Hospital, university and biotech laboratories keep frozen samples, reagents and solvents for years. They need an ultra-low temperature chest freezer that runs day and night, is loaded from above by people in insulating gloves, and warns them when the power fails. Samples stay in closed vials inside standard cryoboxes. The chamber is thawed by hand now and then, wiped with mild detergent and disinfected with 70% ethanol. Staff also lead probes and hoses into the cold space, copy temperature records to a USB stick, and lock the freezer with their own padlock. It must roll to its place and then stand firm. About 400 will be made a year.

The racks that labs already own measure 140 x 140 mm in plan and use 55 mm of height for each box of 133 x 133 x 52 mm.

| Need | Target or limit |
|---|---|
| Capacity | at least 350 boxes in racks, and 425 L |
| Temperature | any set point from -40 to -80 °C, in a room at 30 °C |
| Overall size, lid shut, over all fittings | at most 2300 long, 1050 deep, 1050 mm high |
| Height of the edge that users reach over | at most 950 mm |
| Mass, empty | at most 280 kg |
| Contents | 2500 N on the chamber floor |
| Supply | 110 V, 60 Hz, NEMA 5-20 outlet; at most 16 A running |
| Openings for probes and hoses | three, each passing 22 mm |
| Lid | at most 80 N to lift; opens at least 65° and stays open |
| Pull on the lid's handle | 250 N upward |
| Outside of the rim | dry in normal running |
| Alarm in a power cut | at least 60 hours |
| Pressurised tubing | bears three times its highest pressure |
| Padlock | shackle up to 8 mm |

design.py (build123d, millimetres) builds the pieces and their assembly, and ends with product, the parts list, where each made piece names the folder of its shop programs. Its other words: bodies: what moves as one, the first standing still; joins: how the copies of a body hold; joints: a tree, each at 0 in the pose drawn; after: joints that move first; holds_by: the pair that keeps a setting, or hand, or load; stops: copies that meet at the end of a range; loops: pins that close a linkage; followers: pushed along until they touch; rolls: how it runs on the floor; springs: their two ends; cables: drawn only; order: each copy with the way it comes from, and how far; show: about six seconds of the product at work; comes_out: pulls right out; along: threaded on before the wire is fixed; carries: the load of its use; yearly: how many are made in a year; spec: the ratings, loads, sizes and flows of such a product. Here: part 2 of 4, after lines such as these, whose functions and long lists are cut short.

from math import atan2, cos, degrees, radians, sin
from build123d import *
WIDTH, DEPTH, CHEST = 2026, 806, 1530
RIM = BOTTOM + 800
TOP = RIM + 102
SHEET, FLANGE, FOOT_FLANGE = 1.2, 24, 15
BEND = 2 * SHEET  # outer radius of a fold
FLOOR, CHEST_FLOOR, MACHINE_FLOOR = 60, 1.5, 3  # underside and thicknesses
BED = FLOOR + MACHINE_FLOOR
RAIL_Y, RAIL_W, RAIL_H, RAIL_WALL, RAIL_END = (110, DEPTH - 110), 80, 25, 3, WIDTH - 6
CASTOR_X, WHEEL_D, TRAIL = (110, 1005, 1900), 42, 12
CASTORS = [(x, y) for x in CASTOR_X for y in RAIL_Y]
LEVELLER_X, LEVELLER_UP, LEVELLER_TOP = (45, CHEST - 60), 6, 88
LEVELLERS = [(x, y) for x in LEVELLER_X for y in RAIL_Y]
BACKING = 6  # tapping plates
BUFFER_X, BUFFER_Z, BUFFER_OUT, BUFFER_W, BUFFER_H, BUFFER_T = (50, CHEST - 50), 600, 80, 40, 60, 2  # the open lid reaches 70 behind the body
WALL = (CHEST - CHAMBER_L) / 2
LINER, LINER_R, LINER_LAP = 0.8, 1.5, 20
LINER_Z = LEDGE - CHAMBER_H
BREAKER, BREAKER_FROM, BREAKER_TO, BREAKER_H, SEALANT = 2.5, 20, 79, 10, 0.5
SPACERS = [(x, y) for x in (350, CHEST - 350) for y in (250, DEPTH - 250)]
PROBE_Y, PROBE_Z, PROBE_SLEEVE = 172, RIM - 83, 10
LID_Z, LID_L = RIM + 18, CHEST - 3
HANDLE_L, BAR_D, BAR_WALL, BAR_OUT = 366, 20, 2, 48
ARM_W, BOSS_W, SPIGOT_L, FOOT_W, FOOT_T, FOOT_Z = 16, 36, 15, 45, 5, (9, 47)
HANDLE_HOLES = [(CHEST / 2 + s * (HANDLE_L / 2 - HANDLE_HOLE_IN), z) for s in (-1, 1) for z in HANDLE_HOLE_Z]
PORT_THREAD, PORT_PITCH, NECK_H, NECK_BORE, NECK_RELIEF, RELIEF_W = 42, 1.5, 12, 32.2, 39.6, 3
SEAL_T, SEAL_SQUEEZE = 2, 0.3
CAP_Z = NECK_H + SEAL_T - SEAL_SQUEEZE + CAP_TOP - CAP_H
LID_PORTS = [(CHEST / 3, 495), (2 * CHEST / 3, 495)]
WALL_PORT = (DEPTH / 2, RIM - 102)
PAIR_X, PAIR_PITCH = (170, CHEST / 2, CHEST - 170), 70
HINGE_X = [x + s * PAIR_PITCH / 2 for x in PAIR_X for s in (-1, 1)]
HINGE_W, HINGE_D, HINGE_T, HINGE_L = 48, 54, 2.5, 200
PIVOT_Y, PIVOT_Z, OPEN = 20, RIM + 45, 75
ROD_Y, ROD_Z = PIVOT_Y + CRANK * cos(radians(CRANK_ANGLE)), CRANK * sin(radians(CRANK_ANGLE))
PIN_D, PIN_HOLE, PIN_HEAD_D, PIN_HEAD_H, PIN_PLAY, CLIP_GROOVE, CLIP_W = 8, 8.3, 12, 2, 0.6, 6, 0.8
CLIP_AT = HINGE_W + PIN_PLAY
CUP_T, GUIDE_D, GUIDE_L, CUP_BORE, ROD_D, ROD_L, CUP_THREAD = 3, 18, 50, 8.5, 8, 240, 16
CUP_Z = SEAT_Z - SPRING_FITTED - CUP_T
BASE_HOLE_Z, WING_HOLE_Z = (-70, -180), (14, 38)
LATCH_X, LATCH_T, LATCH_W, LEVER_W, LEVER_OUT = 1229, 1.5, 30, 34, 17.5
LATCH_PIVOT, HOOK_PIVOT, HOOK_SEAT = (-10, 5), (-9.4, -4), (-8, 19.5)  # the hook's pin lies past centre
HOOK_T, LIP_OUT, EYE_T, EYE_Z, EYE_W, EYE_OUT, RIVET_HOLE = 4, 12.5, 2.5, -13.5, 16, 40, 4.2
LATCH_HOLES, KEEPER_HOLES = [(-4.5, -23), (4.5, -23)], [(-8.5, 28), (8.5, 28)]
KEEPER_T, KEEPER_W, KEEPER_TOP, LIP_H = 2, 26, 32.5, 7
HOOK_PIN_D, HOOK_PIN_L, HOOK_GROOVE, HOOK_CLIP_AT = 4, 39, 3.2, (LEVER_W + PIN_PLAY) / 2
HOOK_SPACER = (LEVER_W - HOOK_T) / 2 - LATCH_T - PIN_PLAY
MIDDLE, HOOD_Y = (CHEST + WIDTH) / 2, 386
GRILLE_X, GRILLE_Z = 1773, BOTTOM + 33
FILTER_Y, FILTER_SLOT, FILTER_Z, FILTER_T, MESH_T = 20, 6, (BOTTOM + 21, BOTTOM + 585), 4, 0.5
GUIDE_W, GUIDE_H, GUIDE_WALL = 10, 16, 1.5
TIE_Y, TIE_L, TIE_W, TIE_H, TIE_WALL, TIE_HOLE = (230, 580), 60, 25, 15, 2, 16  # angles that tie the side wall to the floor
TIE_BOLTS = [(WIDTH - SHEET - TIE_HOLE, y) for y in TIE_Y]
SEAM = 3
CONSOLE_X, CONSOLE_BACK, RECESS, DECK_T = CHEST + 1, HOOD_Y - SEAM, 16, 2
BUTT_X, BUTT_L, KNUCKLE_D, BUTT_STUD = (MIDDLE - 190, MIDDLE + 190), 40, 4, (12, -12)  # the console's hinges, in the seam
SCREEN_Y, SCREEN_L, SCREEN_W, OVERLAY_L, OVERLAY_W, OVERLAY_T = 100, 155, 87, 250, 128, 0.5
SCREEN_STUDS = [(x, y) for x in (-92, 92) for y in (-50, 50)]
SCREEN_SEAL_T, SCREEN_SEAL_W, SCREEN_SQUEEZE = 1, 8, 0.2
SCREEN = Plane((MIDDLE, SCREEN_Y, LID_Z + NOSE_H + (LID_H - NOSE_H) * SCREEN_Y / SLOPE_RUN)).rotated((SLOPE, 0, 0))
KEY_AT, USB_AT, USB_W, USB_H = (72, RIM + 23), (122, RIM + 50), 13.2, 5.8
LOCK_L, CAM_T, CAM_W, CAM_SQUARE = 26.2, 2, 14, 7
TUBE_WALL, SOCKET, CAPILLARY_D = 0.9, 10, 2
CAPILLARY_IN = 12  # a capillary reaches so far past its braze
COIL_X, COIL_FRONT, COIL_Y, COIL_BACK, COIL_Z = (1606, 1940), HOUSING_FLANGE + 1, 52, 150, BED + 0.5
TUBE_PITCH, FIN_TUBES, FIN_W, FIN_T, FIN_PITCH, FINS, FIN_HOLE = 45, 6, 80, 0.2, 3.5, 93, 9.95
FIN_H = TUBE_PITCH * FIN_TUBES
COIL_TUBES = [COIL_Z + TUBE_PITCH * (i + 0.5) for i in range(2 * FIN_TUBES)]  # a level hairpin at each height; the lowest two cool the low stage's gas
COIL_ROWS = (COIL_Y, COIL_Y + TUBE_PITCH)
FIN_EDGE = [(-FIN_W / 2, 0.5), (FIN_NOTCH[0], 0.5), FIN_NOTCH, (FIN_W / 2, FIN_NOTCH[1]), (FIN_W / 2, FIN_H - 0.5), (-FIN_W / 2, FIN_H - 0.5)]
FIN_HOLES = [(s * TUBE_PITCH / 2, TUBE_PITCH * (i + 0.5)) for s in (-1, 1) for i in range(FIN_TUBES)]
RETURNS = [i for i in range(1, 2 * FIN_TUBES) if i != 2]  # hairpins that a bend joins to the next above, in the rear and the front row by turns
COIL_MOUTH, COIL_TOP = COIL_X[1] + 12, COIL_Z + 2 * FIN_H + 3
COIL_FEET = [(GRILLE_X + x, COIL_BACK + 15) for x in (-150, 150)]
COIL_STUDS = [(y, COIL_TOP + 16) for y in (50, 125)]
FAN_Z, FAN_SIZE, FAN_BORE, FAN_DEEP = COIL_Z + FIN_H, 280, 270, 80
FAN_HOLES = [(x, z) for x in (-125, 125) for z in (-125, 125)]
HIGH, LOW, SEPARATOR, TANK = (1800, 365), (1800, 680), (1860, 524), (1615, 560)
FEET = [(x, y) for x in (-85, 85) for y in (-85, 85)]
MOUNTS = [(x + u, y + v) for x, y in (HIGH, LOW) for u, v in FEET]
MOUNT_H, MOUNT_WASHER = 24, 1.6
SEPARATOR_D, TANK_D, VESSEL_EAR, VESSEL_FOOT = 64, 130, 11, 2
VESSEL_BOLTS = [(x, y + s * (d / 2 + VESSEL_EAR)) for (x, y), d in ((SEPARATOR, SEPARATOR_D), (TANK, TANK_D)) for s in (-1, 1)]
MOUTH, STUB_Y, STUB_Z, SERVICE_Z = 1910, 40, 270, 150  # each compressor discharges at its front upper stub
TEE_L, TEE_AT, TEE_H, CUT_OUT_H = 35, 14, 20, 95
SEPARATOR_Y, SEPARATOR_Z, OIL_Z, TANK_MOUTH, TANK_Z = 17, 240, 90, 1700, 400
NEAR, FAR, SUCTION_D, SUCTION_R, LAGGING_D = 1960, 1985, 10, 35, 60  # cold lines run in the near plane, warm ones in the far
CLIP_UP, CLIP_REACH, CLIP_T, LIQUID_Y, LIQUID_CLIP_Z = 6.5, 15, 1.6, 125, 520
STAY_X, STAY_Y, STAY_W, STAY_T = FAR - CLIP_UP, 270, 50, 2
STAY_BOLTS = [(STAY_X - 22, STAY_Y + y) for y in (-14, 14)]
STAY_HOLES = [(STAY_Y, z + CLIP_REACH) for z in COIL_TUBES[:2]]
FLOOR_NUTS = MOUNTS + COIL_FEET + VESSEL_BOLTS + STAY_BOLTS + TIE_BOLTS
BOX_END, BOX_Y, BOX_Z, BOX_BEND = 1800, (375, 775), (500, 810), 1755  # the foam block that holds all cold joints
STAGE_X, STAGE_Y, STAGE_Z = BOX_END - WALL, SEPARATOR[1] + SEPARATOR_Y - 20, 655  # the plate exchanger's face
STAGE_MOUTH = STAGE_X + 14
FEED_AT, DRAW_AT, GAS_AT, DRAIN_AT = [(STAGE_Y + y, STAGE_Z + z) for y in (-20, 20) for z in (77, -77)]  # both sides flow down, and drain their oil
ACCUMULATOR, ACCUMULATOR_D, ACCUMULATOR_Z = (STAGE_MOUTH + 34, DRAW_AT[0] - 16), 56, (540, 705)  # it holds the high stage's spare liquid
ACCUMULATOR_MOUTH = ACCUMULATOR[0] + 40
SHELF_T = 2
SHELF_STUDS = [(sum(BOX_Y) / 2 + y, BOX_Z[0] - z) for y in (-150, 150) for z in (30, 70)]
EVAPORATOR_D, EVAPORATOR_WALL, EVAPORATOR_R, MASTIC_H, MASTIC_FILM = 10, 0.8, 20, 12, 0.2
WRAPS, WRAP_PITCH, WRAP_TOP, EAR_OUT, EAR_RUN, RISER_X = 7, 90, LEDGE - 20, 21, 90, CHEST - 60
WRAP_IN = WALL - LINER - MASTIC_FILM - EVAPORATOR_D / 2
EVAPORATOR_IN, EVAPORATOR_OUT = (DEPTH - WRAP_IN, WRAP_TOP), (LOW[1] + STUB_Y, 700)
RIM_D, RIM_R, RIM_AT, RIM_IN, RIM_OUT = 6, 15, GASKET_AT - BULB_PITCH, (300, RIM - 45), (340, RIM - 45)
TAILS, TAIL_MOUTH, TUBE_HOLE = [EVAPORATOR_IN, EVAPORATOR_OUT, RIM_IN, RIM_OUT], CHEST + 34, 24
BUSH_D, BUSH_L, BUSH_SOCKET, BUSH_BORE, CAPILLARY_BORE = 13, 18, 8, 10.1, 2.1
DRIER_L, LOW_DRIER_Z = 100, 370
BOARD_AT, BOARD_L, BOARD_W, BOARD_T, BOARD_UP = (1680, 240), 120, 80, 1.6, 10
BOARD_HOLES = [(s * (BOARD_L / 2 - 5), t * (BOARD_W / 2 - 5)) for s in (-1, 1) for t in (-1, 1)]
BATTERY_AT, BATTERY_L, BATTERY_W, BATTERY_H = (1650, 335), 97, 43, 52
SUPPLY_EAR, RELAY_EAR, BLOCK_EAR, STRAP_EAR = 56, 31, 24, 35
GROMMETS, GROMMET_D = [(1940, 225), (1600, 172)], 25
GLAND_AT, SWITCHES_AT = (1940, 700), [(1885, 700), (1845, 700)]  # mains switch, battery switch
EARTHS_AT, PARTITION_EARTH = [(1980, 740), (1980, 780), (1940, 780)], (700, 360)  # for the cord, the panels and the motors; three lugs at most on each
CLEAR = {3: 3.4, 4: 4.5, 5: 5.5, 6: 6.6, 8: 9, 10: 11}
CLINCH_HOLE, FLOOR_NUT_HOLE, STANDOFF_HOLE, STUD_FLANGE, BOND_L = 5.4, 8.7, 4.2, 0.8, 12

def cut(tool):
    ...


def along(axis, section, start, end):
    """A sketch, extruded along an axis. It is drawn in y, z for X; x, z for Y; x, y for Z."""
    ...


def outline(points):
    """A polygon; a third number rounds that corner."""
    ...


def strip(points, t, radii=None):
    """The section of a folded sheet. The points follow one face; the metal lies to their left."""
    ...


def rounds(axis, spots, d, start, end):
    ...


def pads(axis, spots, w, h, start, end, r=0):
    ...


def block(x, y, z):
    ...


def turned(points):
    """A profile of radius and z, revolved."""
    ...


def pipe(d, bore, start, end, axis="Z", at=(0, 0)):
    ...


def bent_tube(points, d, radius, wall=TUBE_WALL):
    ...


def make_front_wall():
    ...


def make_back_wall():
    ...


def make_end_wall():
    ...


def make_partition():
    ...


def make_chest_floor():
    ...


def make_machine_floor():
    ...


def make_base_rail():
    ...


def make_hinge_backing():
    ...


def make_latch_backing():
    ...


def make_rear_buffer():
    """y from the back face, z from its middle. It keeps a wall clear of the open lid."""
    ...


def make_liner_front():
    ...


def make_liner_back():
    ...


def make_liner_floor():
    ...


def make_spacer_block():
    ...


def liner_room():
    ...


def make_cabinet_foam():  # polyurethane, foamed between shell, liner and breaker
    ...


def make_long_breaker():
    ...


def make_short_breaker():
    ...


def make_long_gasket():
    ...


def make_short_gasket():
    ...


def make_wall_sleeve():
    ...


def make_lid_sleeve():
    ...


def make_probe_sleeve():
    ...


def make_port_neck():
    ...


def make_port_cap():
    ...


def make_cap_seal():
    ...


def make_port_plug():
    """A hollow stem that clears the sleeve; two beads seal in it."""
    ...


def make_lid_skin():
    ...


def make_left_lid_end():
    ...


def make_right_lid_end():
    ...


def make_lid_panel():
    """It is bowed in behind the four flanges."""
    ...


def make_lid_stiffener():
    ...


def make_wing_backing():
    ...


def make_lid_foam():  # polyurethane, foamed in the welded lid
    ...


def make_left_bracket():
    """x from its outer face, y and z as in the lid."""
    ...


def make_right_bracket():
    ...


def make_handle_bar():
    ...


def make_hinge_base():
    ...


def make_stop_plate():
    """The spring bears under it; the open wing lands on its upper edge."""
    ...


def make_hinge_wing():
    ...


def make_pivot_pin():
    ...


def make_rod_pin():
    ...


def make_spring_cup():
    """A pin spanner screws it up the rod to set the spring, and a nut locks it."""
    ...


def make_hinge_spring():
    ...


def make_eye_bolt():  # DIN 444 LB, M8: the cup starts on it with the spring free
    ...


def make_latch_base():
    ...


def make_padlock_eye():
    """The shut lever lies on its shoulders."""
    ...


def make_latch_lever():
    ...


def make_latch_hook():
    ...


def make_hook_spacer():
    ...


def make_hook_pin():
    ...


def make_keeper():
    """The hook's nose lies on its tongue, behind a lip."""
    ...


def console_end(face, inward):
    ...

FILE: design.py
def make_console_right():
    with BuildPart() as p:
        add(console_end(WIDTH, -1))
        cut(rounds("X", [KEY_AT], 19.2, WIDTH - SHEET, WIDTH))
        cut(pads("X", [USB_AT], USB_W + 0.2, USB_H + 0.2, WIDTH - SHEET, WIDTH))
    return p.part


def make_lock_cam():
    """y and z from the lock's axis. Its toe hooks under the deck."""
    r, toe = CAM_W / 2, RIM - DECK_T - KEY_AT[1] - 0.3
    with BuildPart() as p:
        add(along("X", outline([(r, r, r - 0.1), (-r, r, r - 0.1), (-r, toe - r, 6), (17, toe - r, 2), (17, toe - 1.5, 1), (12, toe), (r, toe, 0.5)]), -CAM_T, 0))
        cut(pads("X", [(0, 0)], CAM_SQUARE + 0.2, CAM_SQUARE + 0.2, -CAM_T, 0))
    return p.part


def make_screen_seal():
    with BuildPart() as p:
        add(pads("Z", [(0, 0)], SCREEN_L + 2 * SCREEN_SEAL_W, SCREEN_W + 2 * SCREEN_SEAL_W, 0, SCREEN_SEAL_T, 3))
        cut(pads("Z", [(0, 0)], SCREEN_L, SCREEN_W, 0, SCREEN_SEAL_T, 2))
    return p.part


def make_overlay():
    with BuildPart() as p:
        add(pads("Z", [(0, 0)], OVERLAY_L, OVERLAY_W, 0, OVERLAY_T, 3))
        cut(pads("Z", [(0, 0)], SCREEN_L, SCREEN_W, 0, OVERLAY_T, 2))
    return p.part


# Refrigeration

def wrap(z):
    """One turn of the evaporator. It lies on all four walls, bellies out round their corners, and steps down across the right end."""
    ear, run = WALL - LINER - EAR_OUT, WALL + EAR_RUN
    left = [(ear, DEPTH - WRAP_IN, z), (WRAP_IN, DEPTH - run, z), (WRAP_IN, run, z), (ear, WRAP_IN, z)]
    return left + [(CHEST - x, DEPTH - y, z - WRAP_PITCH * (i > 1)) for i, (x, y, z) in enumerate(left)]


def hank(x, y, wide, deep, start, end, corners):
    """The spare length of a capillary, wound about z from the corner x, y, from one height to another."""
    turn = [(x, y), (x, y + deep), (x + wide, y + deep), (x + wide, y)]
    return [(*turn[i % 4], start + (end - start) * i / corners) for i in range(1, corners + 1)]


def loop(start, plane, *spots):
    """A line from one mouth, through spots of y and z in a plane, to the mouth at the last of them."""
    end, *spots = spots[::-1]
    return [(start[0] - SOCKET, *start[1:]), *[(plane, *spot) for spot in (start[1:], *spots[::-1], end[1:])], (end[0] - SOCKET, *end[1:])]


def rim_loop():
    """Warm liquid runs round the rim under the gasket's outer bulb, and keeps it dry."""
    a, z = RIM_AT, RIM + BREAKER_H - BREAKER - RIM_D / 2
    ring = [(CHEST - a, RIM_IN[0]), (CHEST - a, a), (a, a), (a, DEPTH - a), (CHEST - a, DEPTH - a), (CHEST - a, RIM_OUT[0])]
    return [(TAIL_MOUTH, *RIM_IN), (CHEST - a, *RIM_IN), *[(x, y, z) for x, y in ring], (CHEST - a, *RIM_OUT), (TAIL_MOUTH, *RIM_OUT)]


def zigzag(y):
    """Three falling passes in the foam block, where the low capillary is soldered along the suction line."""
    z = [EVAPORATOR_OUT[1] - 2 * SUCTION_R * i for i in range(3)]
    return [(BOX_BEND, y, z[0]), (BOX_BEND, y, z[1]), (CHEST + 50, y, z[1]), (CHEST + 50, y, z[2])]


def low_capillary():
    y, x = EVAPORATOR_OUT[0] - (SUCTION_D + CAPILLARY_D) / 2, CHEST + 100
    passes = zigzag(y)[::-1]
    return [(STAGE_MOUTH - CAPILLARY_IN, *DRAIN_AT), (BOX_BEND, *DRAIN_AT), (BOX_BEND, *passes[0][1:]), *passes, (x, y, EVAPORATOR_OUT[1]),
            *hank(x, EVAPORATOR_IN[0], 80, -80, EVAPORATOR_OUT[1], EVAPORATOR_IN[1], 19), (TAIL_MOUTH - CAPILLARY_IN, *EVAPORATOR_IN)]


def high_capillary():
    inside = TAIL_MOUTH - SOCKET + DRIER_L - 12 - CAPILLARY_IN
    return [(inside, *RIM_OUT), (BOX_BEND, *RIM_OUT), *hank(BOX_BEND, BOX_Y[0] + 30, -150, 70, RIM_OUT[1], FEED_AT[1], 20), (BOX_BEND, *FEED_AT), (STAGE_MOUTH - CAPILLARY_IN, *FEED_AT)]


WRAP_LOW, LOW_SUCTION_Z = WRAP_TOP - (WRAPS - 1) * WRAP_PITCH, EVAPORATOR_OUT[1] - 4 * SUCTION_R
EVAPORATOR = [(TAIL_MOUTH, *EVAPORATOR_IN), *[q for i in range(WRAPS) for q in wrap(WRAP_TOP - i * WRAP_PITCH)][:-4], (RISER_X, WRAP_IN, WRAP_LOW),
              (RISER_X, EVAPORATOR_OUT[0], WRAP_LOW), (RISER_X, *EVAPORATOR_OUT), (TAIL_MOUTH - SOCKET - 2, *EVAPORATOR_OUT)]
HIGH_OUT, HIGH_IN, LOW_OUT, LOW_IN = [y + s * STUB_Y for x, y in (HIGH, LOW) for s in (-1, 1)]
SEPARATOR_IN, SEPARATOR_OUT, LIQUID_X = SEPARATOR[1] - SEPARATOR_Y, SEPARATOR[1] + SEPARATOR_Y, COIL_X[1] + CLIP_UP
LINES = {  # corner points, diameter, bend radius, wall
    "Rim loop": (rim_loop(), RIM_D, RIM_R, TUBE_WALL),
    "Hairpin": (loop((COIL_MOUTH + SOCKET, 0, 0), COIL_X[0] - 28, (COIL_MOUTH + SOCKET, TUBE_PITCH, 0)), 10, TUBE_PITCH / 2, TUBE_WALL),
    "Return bend": (loop((COIL_MOUTH, 0, 0), COIL_MOUTH + 25, (COIL_MOUTH, 0, TUBE_PITCH)), 8, TUBE_PITCH / 2, TUBE_WALL),
    "High discharge": (loop((MOUTH + TEE_L, HIGH_OUT, STUB_Z), FAR, (HIGH_OUT, COIL_TUBES[-1]), (COIL_MOUTH, COIL_Y, COIL_TUBES[-1])), 8, 20, TUBE_WALL),
    "Liquid line": ([(COIL_MOUTH - SOCKET, COIL_Y, COIL_TUBES[2]), *[(FAR + 15, y, COIL_TUBES[2]) for y in (COIL_Y, LIQUID_Y)], (LIQUID_X, LIQUID_Y, COIL_TUBES[2]),
                     (LIQUID_X, LIQUID_Y, RIM_IN[1]), (TAIL_MOUTH + 100, *RIM_IN), (TAIL_MOUTH - SOCKET, *RIM_IN)], 8, 20, TUBE_WALL),
    "High capillary": (high_capillary(), CAPILLARY_D, 15, 0.4),
    "High suction": (loop((ACCUMULATOR_MOUTH, *DRAW_AT), NEAR, (MOUTH, HIGH_IN, STUB_Z)), SUCTION_D, SUCTION_R, TUBE_WALL),
    "Low discharge": (loop((MOUTH + TEE_L, LOW_OUT, STUB_Z), FAR, (LOW_OUT, COIL_TUBES[0]), (COIL_MOUTH, COIL_Y, COIL_TUBES[0])), 8, 20, TUBE_WALL),
    "Cooled gas line": (loop((COIL_MOUTH, COIL_Y, COIL_TUBES[1]), FAR, (SEPARATOR_IN, COIL_TUBES[1]), (MOUTH, SEPARATOR_IN, SEPARATOR_Z)), 8, 20, TUBE_WALL),
    "Separator line": ([(MOUTH - SOCKET, SEPARATOR_OUT, SEPARATOR_Z), (FAR, SEPARATOR_OUT, SEPARATOR_Z), (FAR, SEPARATOR_OUT, LOW_DRIER_Z + SOCKET)], 8, 20, TUBE_WALL),
    "Hot gas line": ([(FAR, SEPARATOR_OUT, LOW_DRIER_Z + DRIER_L - SOCKET), (FAR, *GAS_AT), (STAGE_MOUTH - SOCKET, *GAS_AT)], 8, 20, TUBE_WALL),
    "Low capillary": (low_capillary(), CAPILLARY_D, SUCTION_R, 0.5),
    "Low suction": ([(TAIL_MOUTH - SOCKET, *EVAPORATOR_OUT), *zigzag(LOW_IN), (NEAR, LOW_IN, LOW_SUCTION_Z), (NEAR, LOW_IN, STUB_Z), (MOUTH - SOCKET, LOW_IN, STUB_Z)],
                    SUCTION_D, SUCTION_R, TUBE_WALL),
    "Oil return": (loop((MOUTH, SEPARATOR[1], OIL_Z), NEAR, (680, OIL_Z), (680, 195), (580, 195), (580, SERVICE_Z), (MOUTH, LOW_OUT, SERVICE_Z)), 6, 15, TUBE_WALL),  # a loop takes up the compressor's sway
    "Tank line": ([(TANK_MOUTH - SOCKET, TANK[1], TANK_Z), (TANK_MOUTH + 40, TANK[1], TANK_Z), (1880, 770, TANK_Z), (FAR, 770, TANK_Z),
                   (FAR, 770, SERVICE_Z), (FAR, LOW_IN, SERVICE_Z), (MOUTH - SOCKET, LOW_IN, SERVICE_Z)], 6, 15, TUBE_WALL)}


def make_line(name):
    return bent_tube(*LINES[name])


def line_room(name, more=0):
    points, d, radius, wall = LINES[name]
    return bent_tube(points, d + more, radius, 0)


def make_evaporator():
    """One unbroken length, wound on the liner by hand. Its outlet is swaged to take the suction line."""
    bore = SUCTION_D / 2 + 0.1
    with BuildPart() as p:
        add(bent_tube(EVAPORATOR, EVAPORATOR_D, EVAPORATOR_R, EVAPORATOR_WALL))
        add(at(TAIL_MOUTH - SOCKET, *EVAPORATOR_OUT, "+X") * turned([(4.6, -4), (bore + 0.7, 0), (bore + 0.7, SOCKET), (bore, SOCKET), (bore, 0), (4.6, -1)]))
    return p.part


def mastic_room():
    """The band of mastic over each turn."""
    h, ear, run = MASTIC_H / 2, WALL - LINER - EAR_OUT - MASTIC_H / 2 - 1.5, WALL + EAR_RUN
    left = [(ear, DEPTH - WRAP_IN + h), (WRAP_IN - h, DEPTH - run), (WRAP_IN - h, run), (ear, WRAP_IN - h)]
    right = [(CHEST - x, DEPTH - y) for x, y in left]
    with BuildPart() as p:
        for z in (WRAP_TOP - i * WRAP_PITCH for i in range(WRAPS)):
            add(along("Z", outline([*left, *right[:2], (CHEST - run, run), (CHEST - run, DEPTH - run), *right[2:]]), z - h, z + h))
            if z > WRAP_LOW:
                add(along("X", outline([(run, z - h), (DEPTH - run, z - h - WRAP_PITCH), (DEPTH - run, z + h - WRAP_PITCH), (run, z + h)]), CHEST - run, CHEST - WRAP_IN + h))
        cut(liner_room())
    return p.part


def make_mastic():
    """It beds the evaporator on the liner."""
    with BuildPart() as p:
        add(mastic_room())
        cut(bent_tube(EVAPORATOR, EVAPORATOR_D, EVAPORATOR_R, 0))
    return p.part


def make_lagging(name):
    """It covers a suction line from the foam block to the compressor's shell."""
    top, foot = LINES[name][0][-3:-1]
    with BuildPart() as p:
        add(bent_tube([(BOX_END, *top[1:]), top, foot, (MOUTH - 13, *foot[1:])], LAGGING_D, SUCTION_R, (LAGGING_D - SUCTION_D) / 2))
        cut(rounds("X", [foot[1:]], SUCTION_D + 2, MOUTH - 13, MOUTH))
    return p.part


def make_fin_pack():
    """Plates in x, y, stacked along z; each collar reaches the next plate."""
    length = (FINS - 1) * FIN_PITCH + FIN_T
    with BuildPart() as p:
        fin = along("Z", outline(FIN_EDGE), 0, FIN_T)
        with Locations(*[(0, 0, i * FIN_PITCH) for i in range(FINS)]):
            add(fin)
        add(rounds("Z", FIN_HOLES, FIN_HOLE + 2 * FIN_T, 0, length))
        cut(rounds("Z", FIN_HOLES, FIN_HOLE, 0, length))
    return p.part


def make_condenser_frame():
    """Tube sheets, fan shroud, foot and top stay in one."""
    (left, right), top, gap = COIL_X, COIL_TOP, BEND + SHEET
    wall, guide = (COIL_BACK - SHEET, COIL_BACK), FILTER_Y + GUIDE_W / 2 + 1
    with BuildPart() as p:
        add(along("Z", strip([(right, COIL_FRONT), (right, COIL_BACK), (left, COIL_BACK), (left, COIL_FRONT)], SHEET), BED + BEND, top - BEND))
        cut(block(COIL_X, (0, guide), (FILTER_Z[1] - GUIDE_H, top)))
        add(along("X", strip([(COIL_BACK + 28, BED + SHEET), (COIL_BACK, BED + SHEET), (COIL_BACK, top), (guide, top)], SHEET), left + gap, right - gap))
        add(along("Y", strip([(left + 10, top), (CHEST + SHEET, top), (CHEST + SHEET, top + 28)], SHEET), 35, COIL_BACK - 10))
        cut(rounds("X", COIL_STUDS, CLEAR[4], CHEST, CHEST + SHEET))
        cut(rounds("X", [(y, z) for y in COIL_ROWS for z in COIL_TUBES], 10, left, right))
        cut(rounds("X", [(LIQUID_Y - CLIP_REACH, LIQUID_CLIP_Z)], CLINCH_HOLE, right - SHEET, right))
        cut(rounds("Y", [(GRILLE_X, FAN_Z)], FAN_BORE, *wall))
        cut(rounds("Y", [(GRILLE_X + x, FAN_Z + z) for x, z in FAN_HOLES], CLINCH_HOLE, *wall))
        cut(rounds("Z", COIL_FEET, CLEAR[6], BED, BED + SHEET))
    return p.part


def make_pipe_stay():
    with BuildPart() as p:
        add(along("Y", strip([(STAY_X - 34, BED), (STAY_X, BED), (STAY_X, STAY_HOLES[1][1] + 12)], STAY_T), STAY_Y - STAY_W / 2, STAY_Y + STAY_W / 2))
        cut(rounds("Z", STAY_BOLTS, CLEAR[6], BED, BED + STAY_T))
        cut(rounds("X", STAY_HOLES, CLINCH_HOLE, STAY_X - STAY_T, STAY_X))
    return p.part


def foam_block():
    return pads("X", [(sum(BOX_Y) / 2, sum(BOX_Z) / 2)], BOX_Y[1] - BOX_Y[0], BOX_Z[1] - BOX_Z[0], CHEST, BOX_END, 10)


def make_interstage_foam():
    """Poured last, round the exchanger, the accumulator, both capillaries and the evaporator's two joints."""
    with BuildPart() as p:
        add(foam_block())
        cut(Pos(STAGE_X, STAGE_Y, STAGE_Z) * plate_pack())
        cut(rounds("X", [FEED_AT, DRAW_AT, GAS_AT, DRAIN_AT], BUSH_D, STAGE_X, STAGE_MOUTH - BUSH_SOCKET + BUSH_L))
        cut(rounds("X", [DRAW_AT], BUSH_D, STAGE_X, ACCUMULATOR_MOUTH))
        cut(accumulator_shell())
        cut(rounds("X", TAILS[:2], BUSH_D, CHEST, TAIL_MOUTH - BUSH_SOCKET + BUSH_L))
        cut(rounds("X", [(STAGE_Y, STAGE_Z)], PROBE_SLEEVE, STAGE_X, BOX_END))
        for name in ("High suction", "Hot gas line", "Low suction", "High capillary"):
            cut(line_room(name))
        cut(line_room("Low capillary", 0.6))  # with its solder
    return p.part


def make_shelf():
    (front, back), z, gap = BOX_Y, BOX_Z[0], 3 * SHELF_T
    with BuildPart() as p:
        add(along("Y", strip([(BOX_END, z), (CHEST, z), (CHEST, z - 90)], SHELF_T), front + gap, back - gap))
        add(along("X", strip([(back, z - 25), (back, z), (front, z), (front, z - 25)], SHELF_T), CHEST + gap, BOX_END))
        cut(rounds("X", SHELF_STUDS, CLEAR[4], CHEST, CHEST + SHELF_T))
    return p.part


def make_capillary_bush():
    """It goes over a tube of 10."""
    with BuildPart() as p:
        add(pipe(BUSH_D, CAPILLARY_BORE, 0, BUSH_L))
        cut(rounds("Z", [(0, 0)], BUSH_BORE, 0, BUSH_SOCKET))
    return p.part


def make_battery_strap():
    x, y, top = BATTERY_L / 2 + 0.3, BATTERY_W / 2 + 0.3, BATTERY_H
    with BuildPart() as p:
        add(along("X", strip([(-STRAP_EAR - 8, 0), (-y, 0), (-y, top), (y, top), (y, 0), (STRAP_EAR + 8, 0)], SHEET), -15, 15))
        add(along("Y", strip([(-x, top - 12), (-x, top), (x, top), (x, top - 12)], SHEET), -7, 7))
        cut(rounds("Z", [(0, -STRAP_EAR), (0, STRAP_EAR)], CLEAR[4], 0, SHEET))
    return p.part


def make_control_board():
    with BuildPart() as p:
        add(pads("Z", [(0, 0)], BOARD_L, BOARD_W, 0, BOARD_T))
        cut(rounds("Z", BOARD_HOLES, 3.2, 0, BOARD_T))
    return p.part


# Bought parts

def hexagon(flats, start, end):
    with BuildSketch() as s:
        RegularPolygon(flats / 2, 6, major_radius=False)
    return along("Z", s.sketch, start, end)


def make_screw(d, length, head_d, head_h):
    with BuildPart() as p:
        add(turned([(0, -length), (d / 2, -length), (d / 2, 0), (head_d / 2, 0), (head_d / 2, head_h, 0.7 * head_h), (0, head_h)]))
        for angle in (0, 90):
            with Locations(Location((0, 0, head_h), angle)):
                Box(0.8 * d, 0.2 * d, head_h, mode=Mode.SUBTRACT)
    return p.part


def make_bolt(d, length, flats, head_h):
    with BuildPart() as p:
        add(hexagon(flats, 0, head_h))
        add(rounds("Z", [(0, 0)], d, -length, 0))
    return p.part


def make_nut(d, flats, height):
    with BuildPart() as p:
        add(hexagon(flats, 0, height))
        Hole(d / 2)
    return p.part


def make_weld_nut():
    with BuildPart() as p:
        add(make_nut(10, 16, 11))
        add(pipe(25, 10, 0, 2.5))
    return p.part


def make_clinch_nut(d, shank, outside, height):
    return turned([(d / 2, -0.9), (shank / 2, -0.9), (shank / 2, 0), (outside / 2, 0), (outside / 2, height), (d / 2, height)])


def make_weld_stud():
    return turned([(0, 0), (2.75, 0), (2.75, STUD_FLANGE), (2, STUD_FLANGE), (2, BOND_L), (0, BOND_L)])


def make_rivet(grip):
    return turned([(0, 2.4), (3.5, 2.4, 2.3), (3.5, 0), (2, 0), (2, -grip), (3.5, -grip), (3.5, -grip - 2.4, 2.3), (0, -grip - 2.4)])


def make_clip(outside, groove, t):
    with BuildPart() as p:
        add(pipe(outside, groove, 0, t))
        cut(block((0, outside), (-0.43 * groove, 0.43 * groove), (0, t)))
    return p.part


def make_castor():  # sunk in the base
    top = FLOOR - RAIL_WALL
    with BuildPart() as p:
        add(rounds("Z", [(0, 0)], 44, WHEEL_D + 3, top))
        add(rounds("Z", [(0, 0)], 10, top, top + 15))
        for y in (-15.5, 13):
            add(along("Y", outline([(-14, top - 1), (14, top - 1), (TRAIL + 10, 12, 6), (TRAIL - 10, 12, 6)]), y, y + 2.5))
        add(rounds("Y", [(TRAIL, WHEEL_D / 2)], 8, -14, 14))
    return p.part


def make_castor_wheel():
    return pipe(WHEEL_D, 8.1, -12.8, 12.8, "Y")


def make_levelling_foot():  # a spanner reaches its hexagon under the skirt
    with BuildPart() as p:
        add(turned([(0, LEVELLER_UP), (20, LEVELLER_UP), (20, LEVELLER_UP + 5, 3), (5, LEVELLER_UP + 5), (5, LEVELLER_TOP), (0, LEVELLER_TOP)]))
        add(hexagon(17, LEVELLER_UP + 5, LEVELLER_UP + 13))
    return p.part


def add_stub(y, z, start, mouth, bore):
    add(rounds("X", [(y, z)], bore + 2 * TUBE_WALL, start, mouth))
    cut(rounds("X", [(y, z)], bore, start - 4, mouth))


def make_compressor():
    with BuildPart() as p:
        add(turned([(0, 20), (95, 20, 30), (95, 280, 55), (0, 280)]))
        add(pads("Z", [(0, 0)], 200, 200, MOUNT_H - 7, MOUNT_H - 4, 15))
        cut(rounds("Z", FEET, 16, 0, MOUNT_H))
        add(block((-125, -80), (-30, 30), (100, 160)))  # start relay, capacitor and protector
        for y, bore in ((-STUB_Y, 8.2), (STUB_Y, SUCTION_D + 0.2)):
            add_stub(y, STUB_Z - BED, 80, MOUTH - HIGH[0], bore)
            add_stub(y, SERVICE_Z - BED, 80, MOUTH - HIGH[0], 6.2)
    return p.part


def make_compressor_mount():
    return turned([(3.3, 0), (14, 0), (14, MOUNT_H - 7), (8, MOUNT_H - 7), (8, MOUNT_H - 4), (10, MOUNT_H - 4), (10, MOUNT_H), (3.3, MOUNT_H)])


def vessel(d, height):
    with BuildPart() as p:
        add(turned([(0, 0), (d / 2, 0, d / 6), (d / 2, height, d / 4), (0, height)]))
        add(pads("Z", [(0, 0)], 30, d + 4 * VESSEL_EAR, 0, VESSEL_FOOT, 5))
        cut(rounds("Z", [(0, s * (d / 2 + VESSEL_EAR)) for s in (-1, 1)], CLEAR[6], 0, VESSEL_FOOT))
        cut(turned([(0, 3), (d / 2 - 2, 3, d / 6), (d / 2 - 2, height - 3, d / 4), (0, height - 3)]))
    return p.part


def make_oil_separator():
    with BuildPart() as p:
        add(vessel(SEPARATOR_D, 205))
        for y, z, bore in ((-SEPARATOR_Y, SEPARATOR_Z, 8.2), (SEPARATOR_Y, SEPARATOR_Z, 8.2), (0, OIL_Z, 6.2)):
            add_stub(y, z - BED, 20, MOUTH - SEPARATOR[0], bore)
    return p.part


def make_expansion_tank():
    with BuildPart() as p:
        add(vessel(TANK_D, 400))
        add_stub(0, TANK_Z - BED, 60, TANK_MOUTH - TANK[0], 6.2)
    return p.part


def accumulator_shell(less=0):
    r, low, high = ACCUMULATOR_D / 2 - less, ACCUMULATOR_Z[0] + less, ACCUMULATOR_Z[1] - less
    return Pos(ACCUMULATOR) * turned([(0, low), (r, low, r / 2), (r, high, r / 2), (0, high)])


def make_accumulator():
    """Its tail goes into the exchanger, and a standpipe draws the gas from its top. The pipe's oil bleed is left out"""
    tail, middle, bore = STAGE_MOUTH - SOCKET, ACCUMULATOR[0], SUCTION_D + 0.2
    with BuildPart() as p:
        add(accumulator_shell())
        add(rounds("X", [DRAW_AT], SUCTION_D, tail, middle))
        cut(accumulator_shell(1.5))
        cut(rounds("X", [DRAW_AT], SUCTION_D - 2 * TUBE_WALL, tail, middle))
        cut(rounds("X", [DRAW_AT], bore + TUBE_WALL, middle, ACCUMULATOR_MOUTH))
        add(bent_tube([(ACCUMULATOR_MOUTH, *DRAW_AT), (middle, *DRAW_AT), (middle, DRAW_AT[0], ACCUMULATOR_Z[1] - 20)], bore + 2 * TUBE_WALL, 12))
    return p.part


def plate_pack():
    return pads("X", [(0, 0)], 74, 192, -49, 0, 12)


def make_plate_exchanger():
    """The channels of each side are drawn as one bore"""
    with BuildPart() as p:
        add(plate_pack())
        for (y, z), bore in ((FEED_AT, 8.2), (DRAW_AT, SUCTION_D + 0.2), (GAS_AT, 8.2), (DRAIN_AT, 8.2)):
            add_stub(y - STAGE_Y, z - STAGE_Z, -8, STAGE_MOUTH - STAGE_X, bore)
        cut(rounds("Z", [(-16, y - STAGE_Y) for y, z in (FEED_AT, GAS_AT)], 14, -85, 85))
    return p.part


def make_tee():
    with BuildPart() as p:
        add(rounds("X", [(0, 0)], 8, -SOCKET, 0))
        add(rounds("X", [(0, 0)], 10, 0, TEE_L))
        add(rounds("Z", [(TEE_AT, 0)], 8, 0, TEE_H))
        cut(rounds("X", [(0, 0)], 6.4, -SOCKET, TEE_L))
        cut(rounds("X", [(0, 0)], 8.2, TEE_L - SOCKET, TEE_L))
        cut(rounds("Z", [(TEE_AT, 0)], 6.2, 0, TEE_H))
    return p.part


def make_pressure_switch():
    return turned([(2.1, -SOCKET), (3, -SOCKET), (3, 55), (14, 55, 3), (14, 72), (11, 72), (11, CUT_OUT_H, 2), (0, CUT_OUT_H), (0, 60), (2.1, 60)])


def make_pipe_clip():
    with BuildPart() as p:
        add(rounds("X", [(CLIP_REACH, CLIP_UP)], 2 * CLIP_UP, -6, 6))
        add(block((-6, 6), (-6, CLIP_REACH), (0, CLIP_T)))
        cut(rounds("X", [(CLIP_REACH, CLIP_UP)], 8, -6, 6))
        cut(rounds("Z", [(0, 0)], CLEAR[4], 0, CLIP_T))
    return p.part


def make_drier(inlet, outlet):
    r, s, end = inlet / 2, outlet / 2, DRIER_L - 12
    return turned([(r, 0), (r + 1, 0), (r + 1, 12), (9.5, 22), (9.5, DRIER_L - 22), (s + 1, end), (s + 1, DRIER_L), (s, DRIER_L),
                   (s, end), (8.5, DRIER_L - 23), (8.5, 23), (r, 12)])


def make_access_valve():
    return turned([(2.1, -SOCKET), (3, -SOCKET), (3, 25), (5.5, 25), (5.5, 42, 1), (0, 42), (0, 25), (2.1, 25)])


def make_fan():
    with BuildPart() as p:
        add(pads("Z", [(0, 0)], FAN_SIZE, FAN_SIZE, 0, 4, 10))
        add(rounds("Z", [(0, 0)], FAN_BORE + 6, 0, FAN_DEEP))
        cut(rounds("Z", [(0, 0)], FAN_BORE, 0, FAN_DEEP))
        cut(rounds("Z", FAN_HOLES, CLEAR[4], 0, 4))
        add(pads("Z", [(0, 0)], FAN_BORE + 2, 10, FAN_DEEP - 5, FAN_DEEP))
        add(pads("Z", [(0, 0)], 10, FAN_BORE + 2, FAN_DEEP - 5, FAN_DEEP))
        for d in range(104, FAN_BORE - 10, 22):  # finger guard
            add(pipe(d + 4, d, FAN_DEEP - 2, FAN_DEEP))
        add(turned([(0, 10), (9, 10), (9, 13), (5, 13), (5, 52), (45, 52), (45, FAN_DEEP), (0, FAN_DEEP)]))
    return p.part


def make_impeller():
    with BuildPart() as p:
        add(pipe(90, 10.1, 13.2, 51.8))
        with Locations((0, 0, 32)), PolarLocations(86, 5):
            Box(88, 62, 2, rotation=(-30, 0, 0))
    return p.part


def make_touch_screen():
    with BuildPart() as p:
        add(pads("Z", [(0, 0)], 200, 116, -2, 0, 4))
        add(pads("Z", [(0, 0)], 168, 92, -20, 0))
        cut(rounds("Z", SCREEN_STUDS, CLEAR[3], -2, 0))
    return p.part


def make_console_lock():
    return turned([(7, 0.2 - LOCK_L), (9.5, 0.2 - LOCK_L), (9.5, 0), (11, 0), (11, 1), (9, 4), (7, 4), (7, -10), (8, -10), (8, -13), (7, -13)])

def make_key_barrel():
    end = 0.1 - LOCK_L - CAM_T
    with BuildPart() as p:
        add(turned([(0, -LOCK_L), (6.9, -LOCK_L), (6.9, -12.9), (7.9, -12.9), (7.9, -10.1), (6.9, -10.1), (6.9, 4), (4.8, 4), (4.8, -3), (3.2, -3), (3.2, 4), (0, 4)]))
        add(pads("Z", [(0, 0)], CAM_SQUARE, CAM_SQUARE, end, -LOCK_L))
        cut(rounds("Z", [(0, 0)], 4, end, end + 11))
        cut(block((-1, 1), (-6, -2), (0, 4)))
    return p.part


def butt_leaf(side, knuckles):
    """Half of a console hinge, about its pin; side is 1 toward the hood."""
    face, (x, z) = side * SEAM / 2, BUTT_STUD
    with BuildPart() as p:
        add(block((-BUTT_L / 2, BUTT_L / 2), sorted((face - side * SHEET, face)), (-19, -KNUCKLE_D / 2 - 0.2)))
        add(rounds("Y", [(-x, z), (x, z)], 3, *sorted((face, face + side * 7))))
        for ends in knuckles:
            add(block(ends, sorted((face - side * SHEET, face)), (-KNUCKLE_D, -1)))
            add(rounds("X", [(0, 0)], KNUCKLE_D, *ends))
    return p.part


def make_hood_leaf():
    with BuildPart() as p:
        add(butt_leaf(1, [(-BUTT_L / 2, -7), (7, BUTT_L / 2)]))
        add(rounds("X", [(0, 0)], 2, -7, 7))
    return p.part


def make_console_leaf():
    with BuildPart() as p:
        add(butt_leaf(-1, [(-6.8, 6.8)]))
        cut(rounds("X", [(0, 0)], 2.1, -7, 7))
    return p.part


def make_usb_socket():
    """USB type A, for a plug of 12 x 4.5; x from the panel's face."""
    with BuildPart() as p:
        add(pads("X", [(0, 0)], 20, 12, -16, -SHEET))
        add(pads("X", [(0, 0)], USB_W, USB_H, -SHEET, 2.5))
        add(along("Z", outline([(0, -USB_W / 2 - 0.6), (2, -USB_W / 2), (2, USB_W / 2), (0, USB_W / 2 + 0.6)]), -2, 2))
        cut(pads("X", [(0, 0)], 12.4, 5, -6.5, 2.5))
        add(pads("X", [(0, 1.1)], 11, 1.8, -6.5, 2))
    return p.part


def make_toggle_switch():
    with BuildPart() as p:
        add(pads("Z", [(0, 0)], 20, 40, -42, 0, 2))
        add(pipe(12, 8.5, 0, 10))
        add(rounds("X", [(0, 6)], 1.5, -5, 5))
    return p.part


def make_toggle():
    with BuildPart() as p:
        add(turned([(0, -2), (1.5, -2), (2.5, 20, 2), (0, 20)]))
        cut(rounds("X", [(0, 0)], 1.6, -3, 3))
    return p.part


def make_gland():
    with BuildPart() as p:
        add(hexagon(24, 0, 5))
        add(turned([(0, -9), (10, -9), (10, 5), (11.5, 5), (11.5, 22, 5), (0, 22)]))
        Hole(5)
    return p.part


def make_grommet():
    r = GROMMET_D / 2
    return turned([(9, -DECK_T - 2), (r + 1.5, -DECK_T - 2), (r + 1.5, -DECK_T), (r, -DECK_T), (r, 0), (r + 3, 0), (r + 3, 2), (9, 2)])


def make_mains_plug():  # NEMA 5-20P
    with BuildPart() as p:
        add(pads("X", [(0, 15)], 34, 30, -45, 0, 8))
        add(pads("X", [(-6.35, 12)], 1.5, 6.35, -61, -45))
        add(pads("X", [(7.7, 12)], 6.35, 1.5, -61, -45))
        add(rounds("X", [(0, 24)], 4.75, -64, -45))
    return p.part


def eared_unit(length, width, height, ear, tabs):
    with BuildPart() as p:
        add(pads("Z", [(0, 0)], length, width, 0, height, 1))
        add(pads("Z", [(0, 0)], 2 * ear + 10, 14, 0, 2, 3))
        cut(rounds("Z", [(-ear, 0), (ear, 0)], CLEAR[4], 0, 2))
        add(pads("Z", tabs, 6.3, 0.8, height, height + 8))
    return p.part


TABS = [(-12, -8), (-12, 8), (12, -8), (12, 8)]


def make_battery():
    with BuildPart() as p:
        add(pads("Z", [(0, 0)], BATTERY_L, BATTERY_W, 0, BATTERY_H))
        fillet(p.edges(), 2)
        add(pads("Z", [(-38, -12), (38, -12)], 4.8, 0.8, BATTERY_H, BATTERY_H + 6))
    return p.part


def make_probe():
    with BuildPart() as p:
        add(hexagon(14, -5, 0))
        add(turned([(0, -25), (2, -25, 1.5), (2, -5), (3, -5), (3, WALL + 12), (0, WALL + 12)]))
    return p.part


# Places

FACING = {"+X": Rot(0, 90, 0), "-X": Rot(0, -90, 0), "+Y": Rot(-90, 0, 0), "-Y": Rot(90, 0, 0), "+Z": Rot(0, 0, 0), "-Z": Rot(180, 0, 0)}


def at(x, y, z, way="+Z"):
    """A place whose own z points that way."""
    return Pos(x, y, z) * FACING[way]


def copies(part, places):
    return [place * part for place in places]


HERE, LID, LATCH = Location(), Pos(0, 0, LID_Z), Pos(LATCH_X, 0, RIM)
CHAMBER, FILTER = Pos(CHEST / 2, DEPTH / 2, LINER_Z), Pos(0, FILTER_Y, FILTER_Z[0])
HINGES = [Pos(x, DEPTH, PIVOT_Z) for x in HINGE_X]
PINS = [hinge * Pos(0, PIVOT_Y, 0) * at(s * HINGE_W / 2, 0, 0, way) for hinge, (s, way) in zip(HINGES, [(-1, "+X"), (1, "-X")] * 3)]
LONG_RIMS = [Pos(CHEST / 2, 0, RIM), Pos(CHEST / 2, DEPTH, RIM) * Rot(0, 0, 180)]
SHORT_RIMS = [Pos(0, DEPTH / 2, RIM) * Rot(0, 0, -90), Pos(CHEST, DEPTH / 2, RIM) * Rot(0, 0, 90)]
PORTS = [at(x, y, TOP) for x, y in LID_PORTS] + [at(0, *WALL_PORT, "-X")]
PORT_MOUTHS = [at(x, y, LID_Z + SHEET) for x, y in LID_PORTS] + [at(WALL, *WALL_PORT, "-X")]
UNDER_SCREEN = [SCREEN.location * at(x, y, 0, "-Z") for x, y in SCREEN_STUDS]
GUIDE_Z = (FILTER_Z[0] - GUIDE_WALL, FILTER_Z[1] + GUIDE_WALL)
TEES = [Pos(MOUTH, y, STUB_Z) for y in (HIGH_OUT, LOW_OUT)]
CUT_OUTS = [tee * Pos(TEE_AT, 0, TEE_H) for tee in TEES]
PIPE_CLIPS = [at(STAY_X, y, z, "+X") * Rot(0, 0, -90) for y, z in STAY_HOLES] + [at(COIL_X[1], LIQUID_Y - CLIP_REACH, LIQUID_CLIP_Z, "+X")]
BUTTS = [Pos(x, HOOD_Y - SEAM / 2, TOP) for x in BUTT_X]
EARTHS = [at(x, DEPTH, z, "-Y") for x, z in EARTHS_AT] + [at(CHEST - SHEET, *PARTITION_EARTH, "+X")]
BONDED = ["Side cover", "Rear grille", "Deck", "Console right"]  # each has a welded earth stud
BONDS = [at(WIDTH, 610, 540, "-X"), at(MIDDLE + 92, DEPTH, 560, "-Y"), at(1965, 270, RIM), at(WIDTH - SHEET, 340, RIM + 75, "-X")]
SWITCHES = [at(x, DEPTH - SHEET, z, "+Y") for x, z in SWITCHES_AT]
TOGGLES = [switch * Pos(0, 0, 6) * Rot(12, 0, 0) for switch in SWITCHES]

if __name__ == "__main__":
    clinch_nut, m4_nut, m4_stud = make_clinch_nut(4, CLINCH_HOLE, 7.9, 2), make_nut(4, 7, 5), rounds("Z", [(0, 0)], 4, 0, 10)
    assembly = Compound(children=[
        *copies(make_base_rail(), [at(0, y, FLOOR, "-Z") for y in RAIL_Y]),  # Base rail
        Pos(0, 0, FLOOR) * make_chest_floor(),  # Chest floor-1
        Pos(0, 0, FLOOR) * make_machine_floor(),  # Machine floor-1
        *copies(make_weld_nut(), [Pos(x, y, BED if x > CHEST else FLOOR + CHEST_FLOOR) for x, y in CASTORS + LEVELLERS]),  # Weld nut
        *copies(make_castor(), [Pos(x, y) for x, y in CASTORS]),  # Castor
        *copies(make_castor_wheel(), [Pos(x + TRAIL, y, WHEEL_D / 2) for x, y in CASTORS]),  # Castor wheel
        *copies(make_levelling_foot(), [Pos(x, y) for x, y in LEVELLERS]),  # Levelling foot
        HERE * make_front_wall(),  # Front wall-1
        Pos(0, DEPTH) * Rot(0, 0, 180) * Pos(-CHEST, 0) * make_back_wall(),  # Back wall-1
        HERE * make_end_wall(),  # End wall-1
        Pos(CHEST, 0) * make_partition(),  # Partition-1
        *copies(make_hinge_backing(), [Pos(x, DEPTH - SHEET - BACKING, PIVOT_Z) for x in PAIR_X]),  # Hinge backing
        Pos(LATCH_X, SHEET, RIM) * make_latch_backing(),  # Latch backing-1
        *copies(make_rear_buffer(), [Pos(x, DEPTH, BUFFER_Z) for x in BUFFER_X]),  # Rear buffer
        *copies(make_spacer_block(), [Pos(x, y, FLOOR + CHEST_FLOOR) for x, y in SPACERS]),  # Spacer block
        CHAMBER * make_liner_floor(),  # Liner floor-1
        CHAMBER * make_liner_front(),  # Liner front-1
        CHAMBER * Rot(0, 0, 180) * make_liner_back(),  # Liner back-1
        HERE * make_evaporator(),  # Evaporator-1
        HERE * make_mastic(),  # Mastic-1
        HERE * make_line("Rim loop"),  # Rim loop-1
        HERE * make_cabinet_foam(),  # Cabinet foam-1
        *copies(make_long_breaker(), LONG_RIMS),  # Long breaker
        *copies(make_short_breaker(), SHORT_RIMS),  # Short breaker
        *copies(make_long_gasket(), [rim * Pos(0, 0, BREAKER_H) for rim in LONG_RIMS]),  # Long gasket
        *copies(make_short_gasket(), [rim * Pos(0, 0, BREAKER_H) for rim in SHORT_RIMS]),  # Short gasket
        *copies(make_probe_sleeve(), [at(CHEST + 5, PROBE_Y, PROBE_Z, "+X"), at(BOX_END + 5, STAGE_Y, STAGE_Z, "+X")]),  # Probe sleeve
        at(STAGE_X, STAGE_Y, STAGE_Z, "+X") * rounds("Z", [(0, 0)], 6, 0, WALL + 14),  # Stage probe-1
        at(CHEST - WALL, PROBE_Y, PROBE_Z, "+X") * make_probe(),  # Probe-1

        PORTS[2] * make_wall_sleeve(),  # Wall sleeve-1
        *copies(make_lid_sleeve(), PORTS[:2]),  # Lid sleeve
        *copies(make_port_neck(), PORTS),  # Port neck
        *copies(make_port_cap(), [port * Pos(0, 0, CAP_Z) for port in PORTS]),  # Port cap
        *copies(make_cap_seal(), [port * Pos(0, 0, NECK_H - SEAL_SQUEEZE) for port in PORTS]),  # Cap seal
        *copies(make_port_plug(), PORT_MOUTHS),  # Port plug

        LID * make_lid_skin(),  # Lid skin-1
        LID * make_lid_panel(),  # Lid panel-1
        LID * make_left_lid_end(),  # Left lid end-1
        LID * Pos(LID_L, 0) * make_right_lid_end(),  # Right lid end-1
        LID * Pos(0, SHEET) * make_lid_stiffener(),  # Lid stiffener-1
        *copies(make_wing_backing(), [Pos(x, DEPTH - SHEET - BACKING, PIVOT_Z) for x in PAIR_X]),  # Wing backing
        LID * make_lid_foam(),  # Lid foam-1
        LID * Pos((CHEST - HANDLE_L) / 2, 0) * make_left_bracket(),  # Left bracket-1
        LID * Pos((CHEST + HANDLE_L) / 2, 0) * make_right_bracket(),  # Right bracket-1
        LID * Pos(CHEST / 2, -BAR_OUT) * make_handle_bar(),  # Handle bar-1
        *copies(make_screw(5, 12, 9.5, 3.7), [LID * at(x, -FOOT_T, z, "-Y") for x, z in HANDLE_HOLES]),  # Handle screw

        *copies(make_hinge_base(), HINGES),  # Hinge base
        *copies(make_stop_plate(), HINGES),  # Stop plate
        *copies(make_hinge_wing(), HINGES),  # Hinge wing
        *copies(make_screw(6, 10, 10.5, 3.3), [h * at(0, HINGE_T, z, "+Y") for zs in (BASE_HOLE_Z, WING_HOLE_Z) for h in HINGES for z in zs]),  # Hinge screw
        *copies(make_pivot_pin(), PINS),  # Pivot pin
        *copies(make_clip(12, CLIP_GROOVE, 0.7), [pin * Pos(0, 0, CLIP_AT + 0.05) * Rot(0, 0, -90) for pin in PINS]),  # Pin clip
        *copies(make_rod_pin(), [h * at(0, ROD_Y, ROD_Z, "+X") for h in HINGES]),  # Rod pin
        *copies(make_eye_bolt(), [h * Pos(0, ROD_Y, ROD_Z) for h in HINGES]),  # Eye bolt
        *copies(make_hinge_spring(), [h * Pos(0, ROD_Y, CUP_Z + CUP_T) for h in HINGES]),  # Hinge spring
        *copies(make_spring_cup(), [h * Pos(0, ROD_Y, CUP_Z) for h in HINGES]),  # Spring cup
        *copies(make_nut(8, 13, 9.2), [h * at(0, ROD_Y, CUP_Z, "-Z") for h in HINGES]),  # Spring nut

        LATCH * make_latch_base(),  # Latch base-1
        LATCH * Pos(0, 0, EYE_Z) * make_padlock_eye(),  # Padlock eye-1
        LATCH * make_latch_lever(),  # Latch lever-1
        LATCH * make_latch_hook(),  # Latch hook-1
        *copies(make_hook_spacer(), [LATCH * Pos(s * (HOOK_T + HOOK_SPACER + PIN_PLAY) / 2, *HOOK_PIVOT) for s in (-1, 1)]),  # Hook spacer
        LATCH * at(0, *HOOK_PIVOT, "-X") * make_hook_pin(),  # Hook pin-1
        *copies(make_clip(7, HOOK_GROOVE, 0.6), [LATCH * at(s * (HOOK_CLIP_AT + CLIP_W / 2) + 0.3, *HOOK_PIVOT, "-X") for s in (-1, 1)]),  # Hook clip
        *copies(make_rivet(3.5), [LATCH * at(s * LEVER_W / 2, *LATCH_PIVOT, way) for s, way in ((-1, "-X"), (1, "+X"))]),  # Lever rivet
        *copies(make_screw(4, 8, 7.6, 2.2), [LATCH * at(x, -LATCH_T, z, "-Y") for x, z in LATCH_HOLES]),  # Latch screw
        LATCH * make_keeper(),  # Keeper-1
        *copies(make_screw(3, 8, 5.6, 2.4), [LATCH * at(x, -KEEPER_T, z, "-Y") for x, z in KEEPER_HOLES]),  # Keeper screw

        HERE * make_condenser_frame(),  # Condenser frame-1
        *copies(make_fin_pack(), [Plane((COIL_X[0] + 5, sum(COIL_ROWS) / 2, COIL_Z + i * FIN_H), (0, 1, 0), (1, 0, 0)).location for i in range(2)]),  # Fin pack
        *copies(make_line("Hairpin"), [Pos(0, COIL_Y, z) for z in COIL_TUBES]),  # Hairpin
        *copies(make_line("Return bend"), [Pos(0, COIL_ROWS[i % 2], COIL_TUBES[i - 1]) for i in RETURNS]),  # Return bend
        *copies(make_bolt(6, 16, 10, 4), [Pos(x, y, BED + t) for spots, t in ((COIL_FEET, SHEET), (VESSEL_BOLTS, VESSEL_FOOT), (STAY_BOLTS, STAY_T), (TIE_BOLTS, TIE_WALL)) for x, y in spots]),  # Floor bolt
        at(GRILLE_X, COIL_BACK, FAN_Z, "+Y") * make_fan(),  # Fan-1
        at(GRILLE_X, COIL_BACK, FAN_Z, "+Y") * make_impeller(),  # Impeller-1
        *copies(clinch_nut, [at(GRILLE_X + x, COIL_BACK - SHEET, FAN_Z + z, "-Y") for x, z in FAN_HOLES]),  # Shroud nut
        *copies(pipe(9, 4.3, 0, 0.5), [at(GRILLE_X + x, COIL_BACK + 4, FAN_Z + z, "+Y") for x, z in FAN_HOLES]),  # Fan washer
        *copies(make_screw(4, 10, 8, 3.1), [at(GRILLE_X + x, COIL_BACK + 4.5, FAN_Z + z, "+Y") for x, z in FAN_HOLES]),  # Fan screw
        *copies(make_compressor(), [Pos(x, y, BED) for x, y in (HIGH, LOW)]),  # Compressor
        *copies(make_compressor_mount(), [Pos(x, y, BED) for x, y in MOUNTS]),  # Compressor mount
        *copies(pipe(18, 6.4, 0, MOUNT_WASHER), [Pos(x, y, BED + MOUNT_H) for x, y in MOUNTS]),  # Mount washer
        *copies(make_bolt(6, 40, 10, 4), [Pos(x, y, BED + MOUNT_H + MOUNT_WASHER) for x, y in MOUNTS]),  # Mount bolt
        *copies(make_clinch_nut(6, FLOOR_NUT_HOLE, 11, 4), [at(x, y, FLOOR, "-Z") for x, y in FLOOR_NUTS]),  # Floor nut
        Pos(*SEPARATOR, BED) * make_oil_separator(),  # Oil separator-1
        Pos(*TANK, BED) * make_expansion_tank(),  # Expansion tank-1
        HERE * make_shelf(),  # Shelf-1
        Pos(STAGE_X, STAGE_Y, STAGE_Z) * make_plate_exchanger(),  # Plate exchanger-1
        HERE * make_accumulator(),  # Accumulator-1
        HERE * make_interstage_foam(),  # Interstage foam-1
        *copies(make_capillary_bush(), [at(x - BUSH_SOCKET, *spot, "+X") for x, spot in ((STAGE_MOUTH, FEED_AT), (STAGE_MOUTH, DRAIN_AT), (TAIL_MOUTH, EVAPORATOR_IN))]),  # Capillary bush
        *copies(make_tee(), TEES),  # Discharge tee
        CUT_OUTS[0] * make_pressure_switch(),  # High cut-out-1
        CUT_OUTS[1] * make_pressure_switch(),  # Low cut-out-1
        HERE * make_line("High discharge"),  # High discharge-1
        HERE * make_line("Liquid line"),  # Liquid line-1
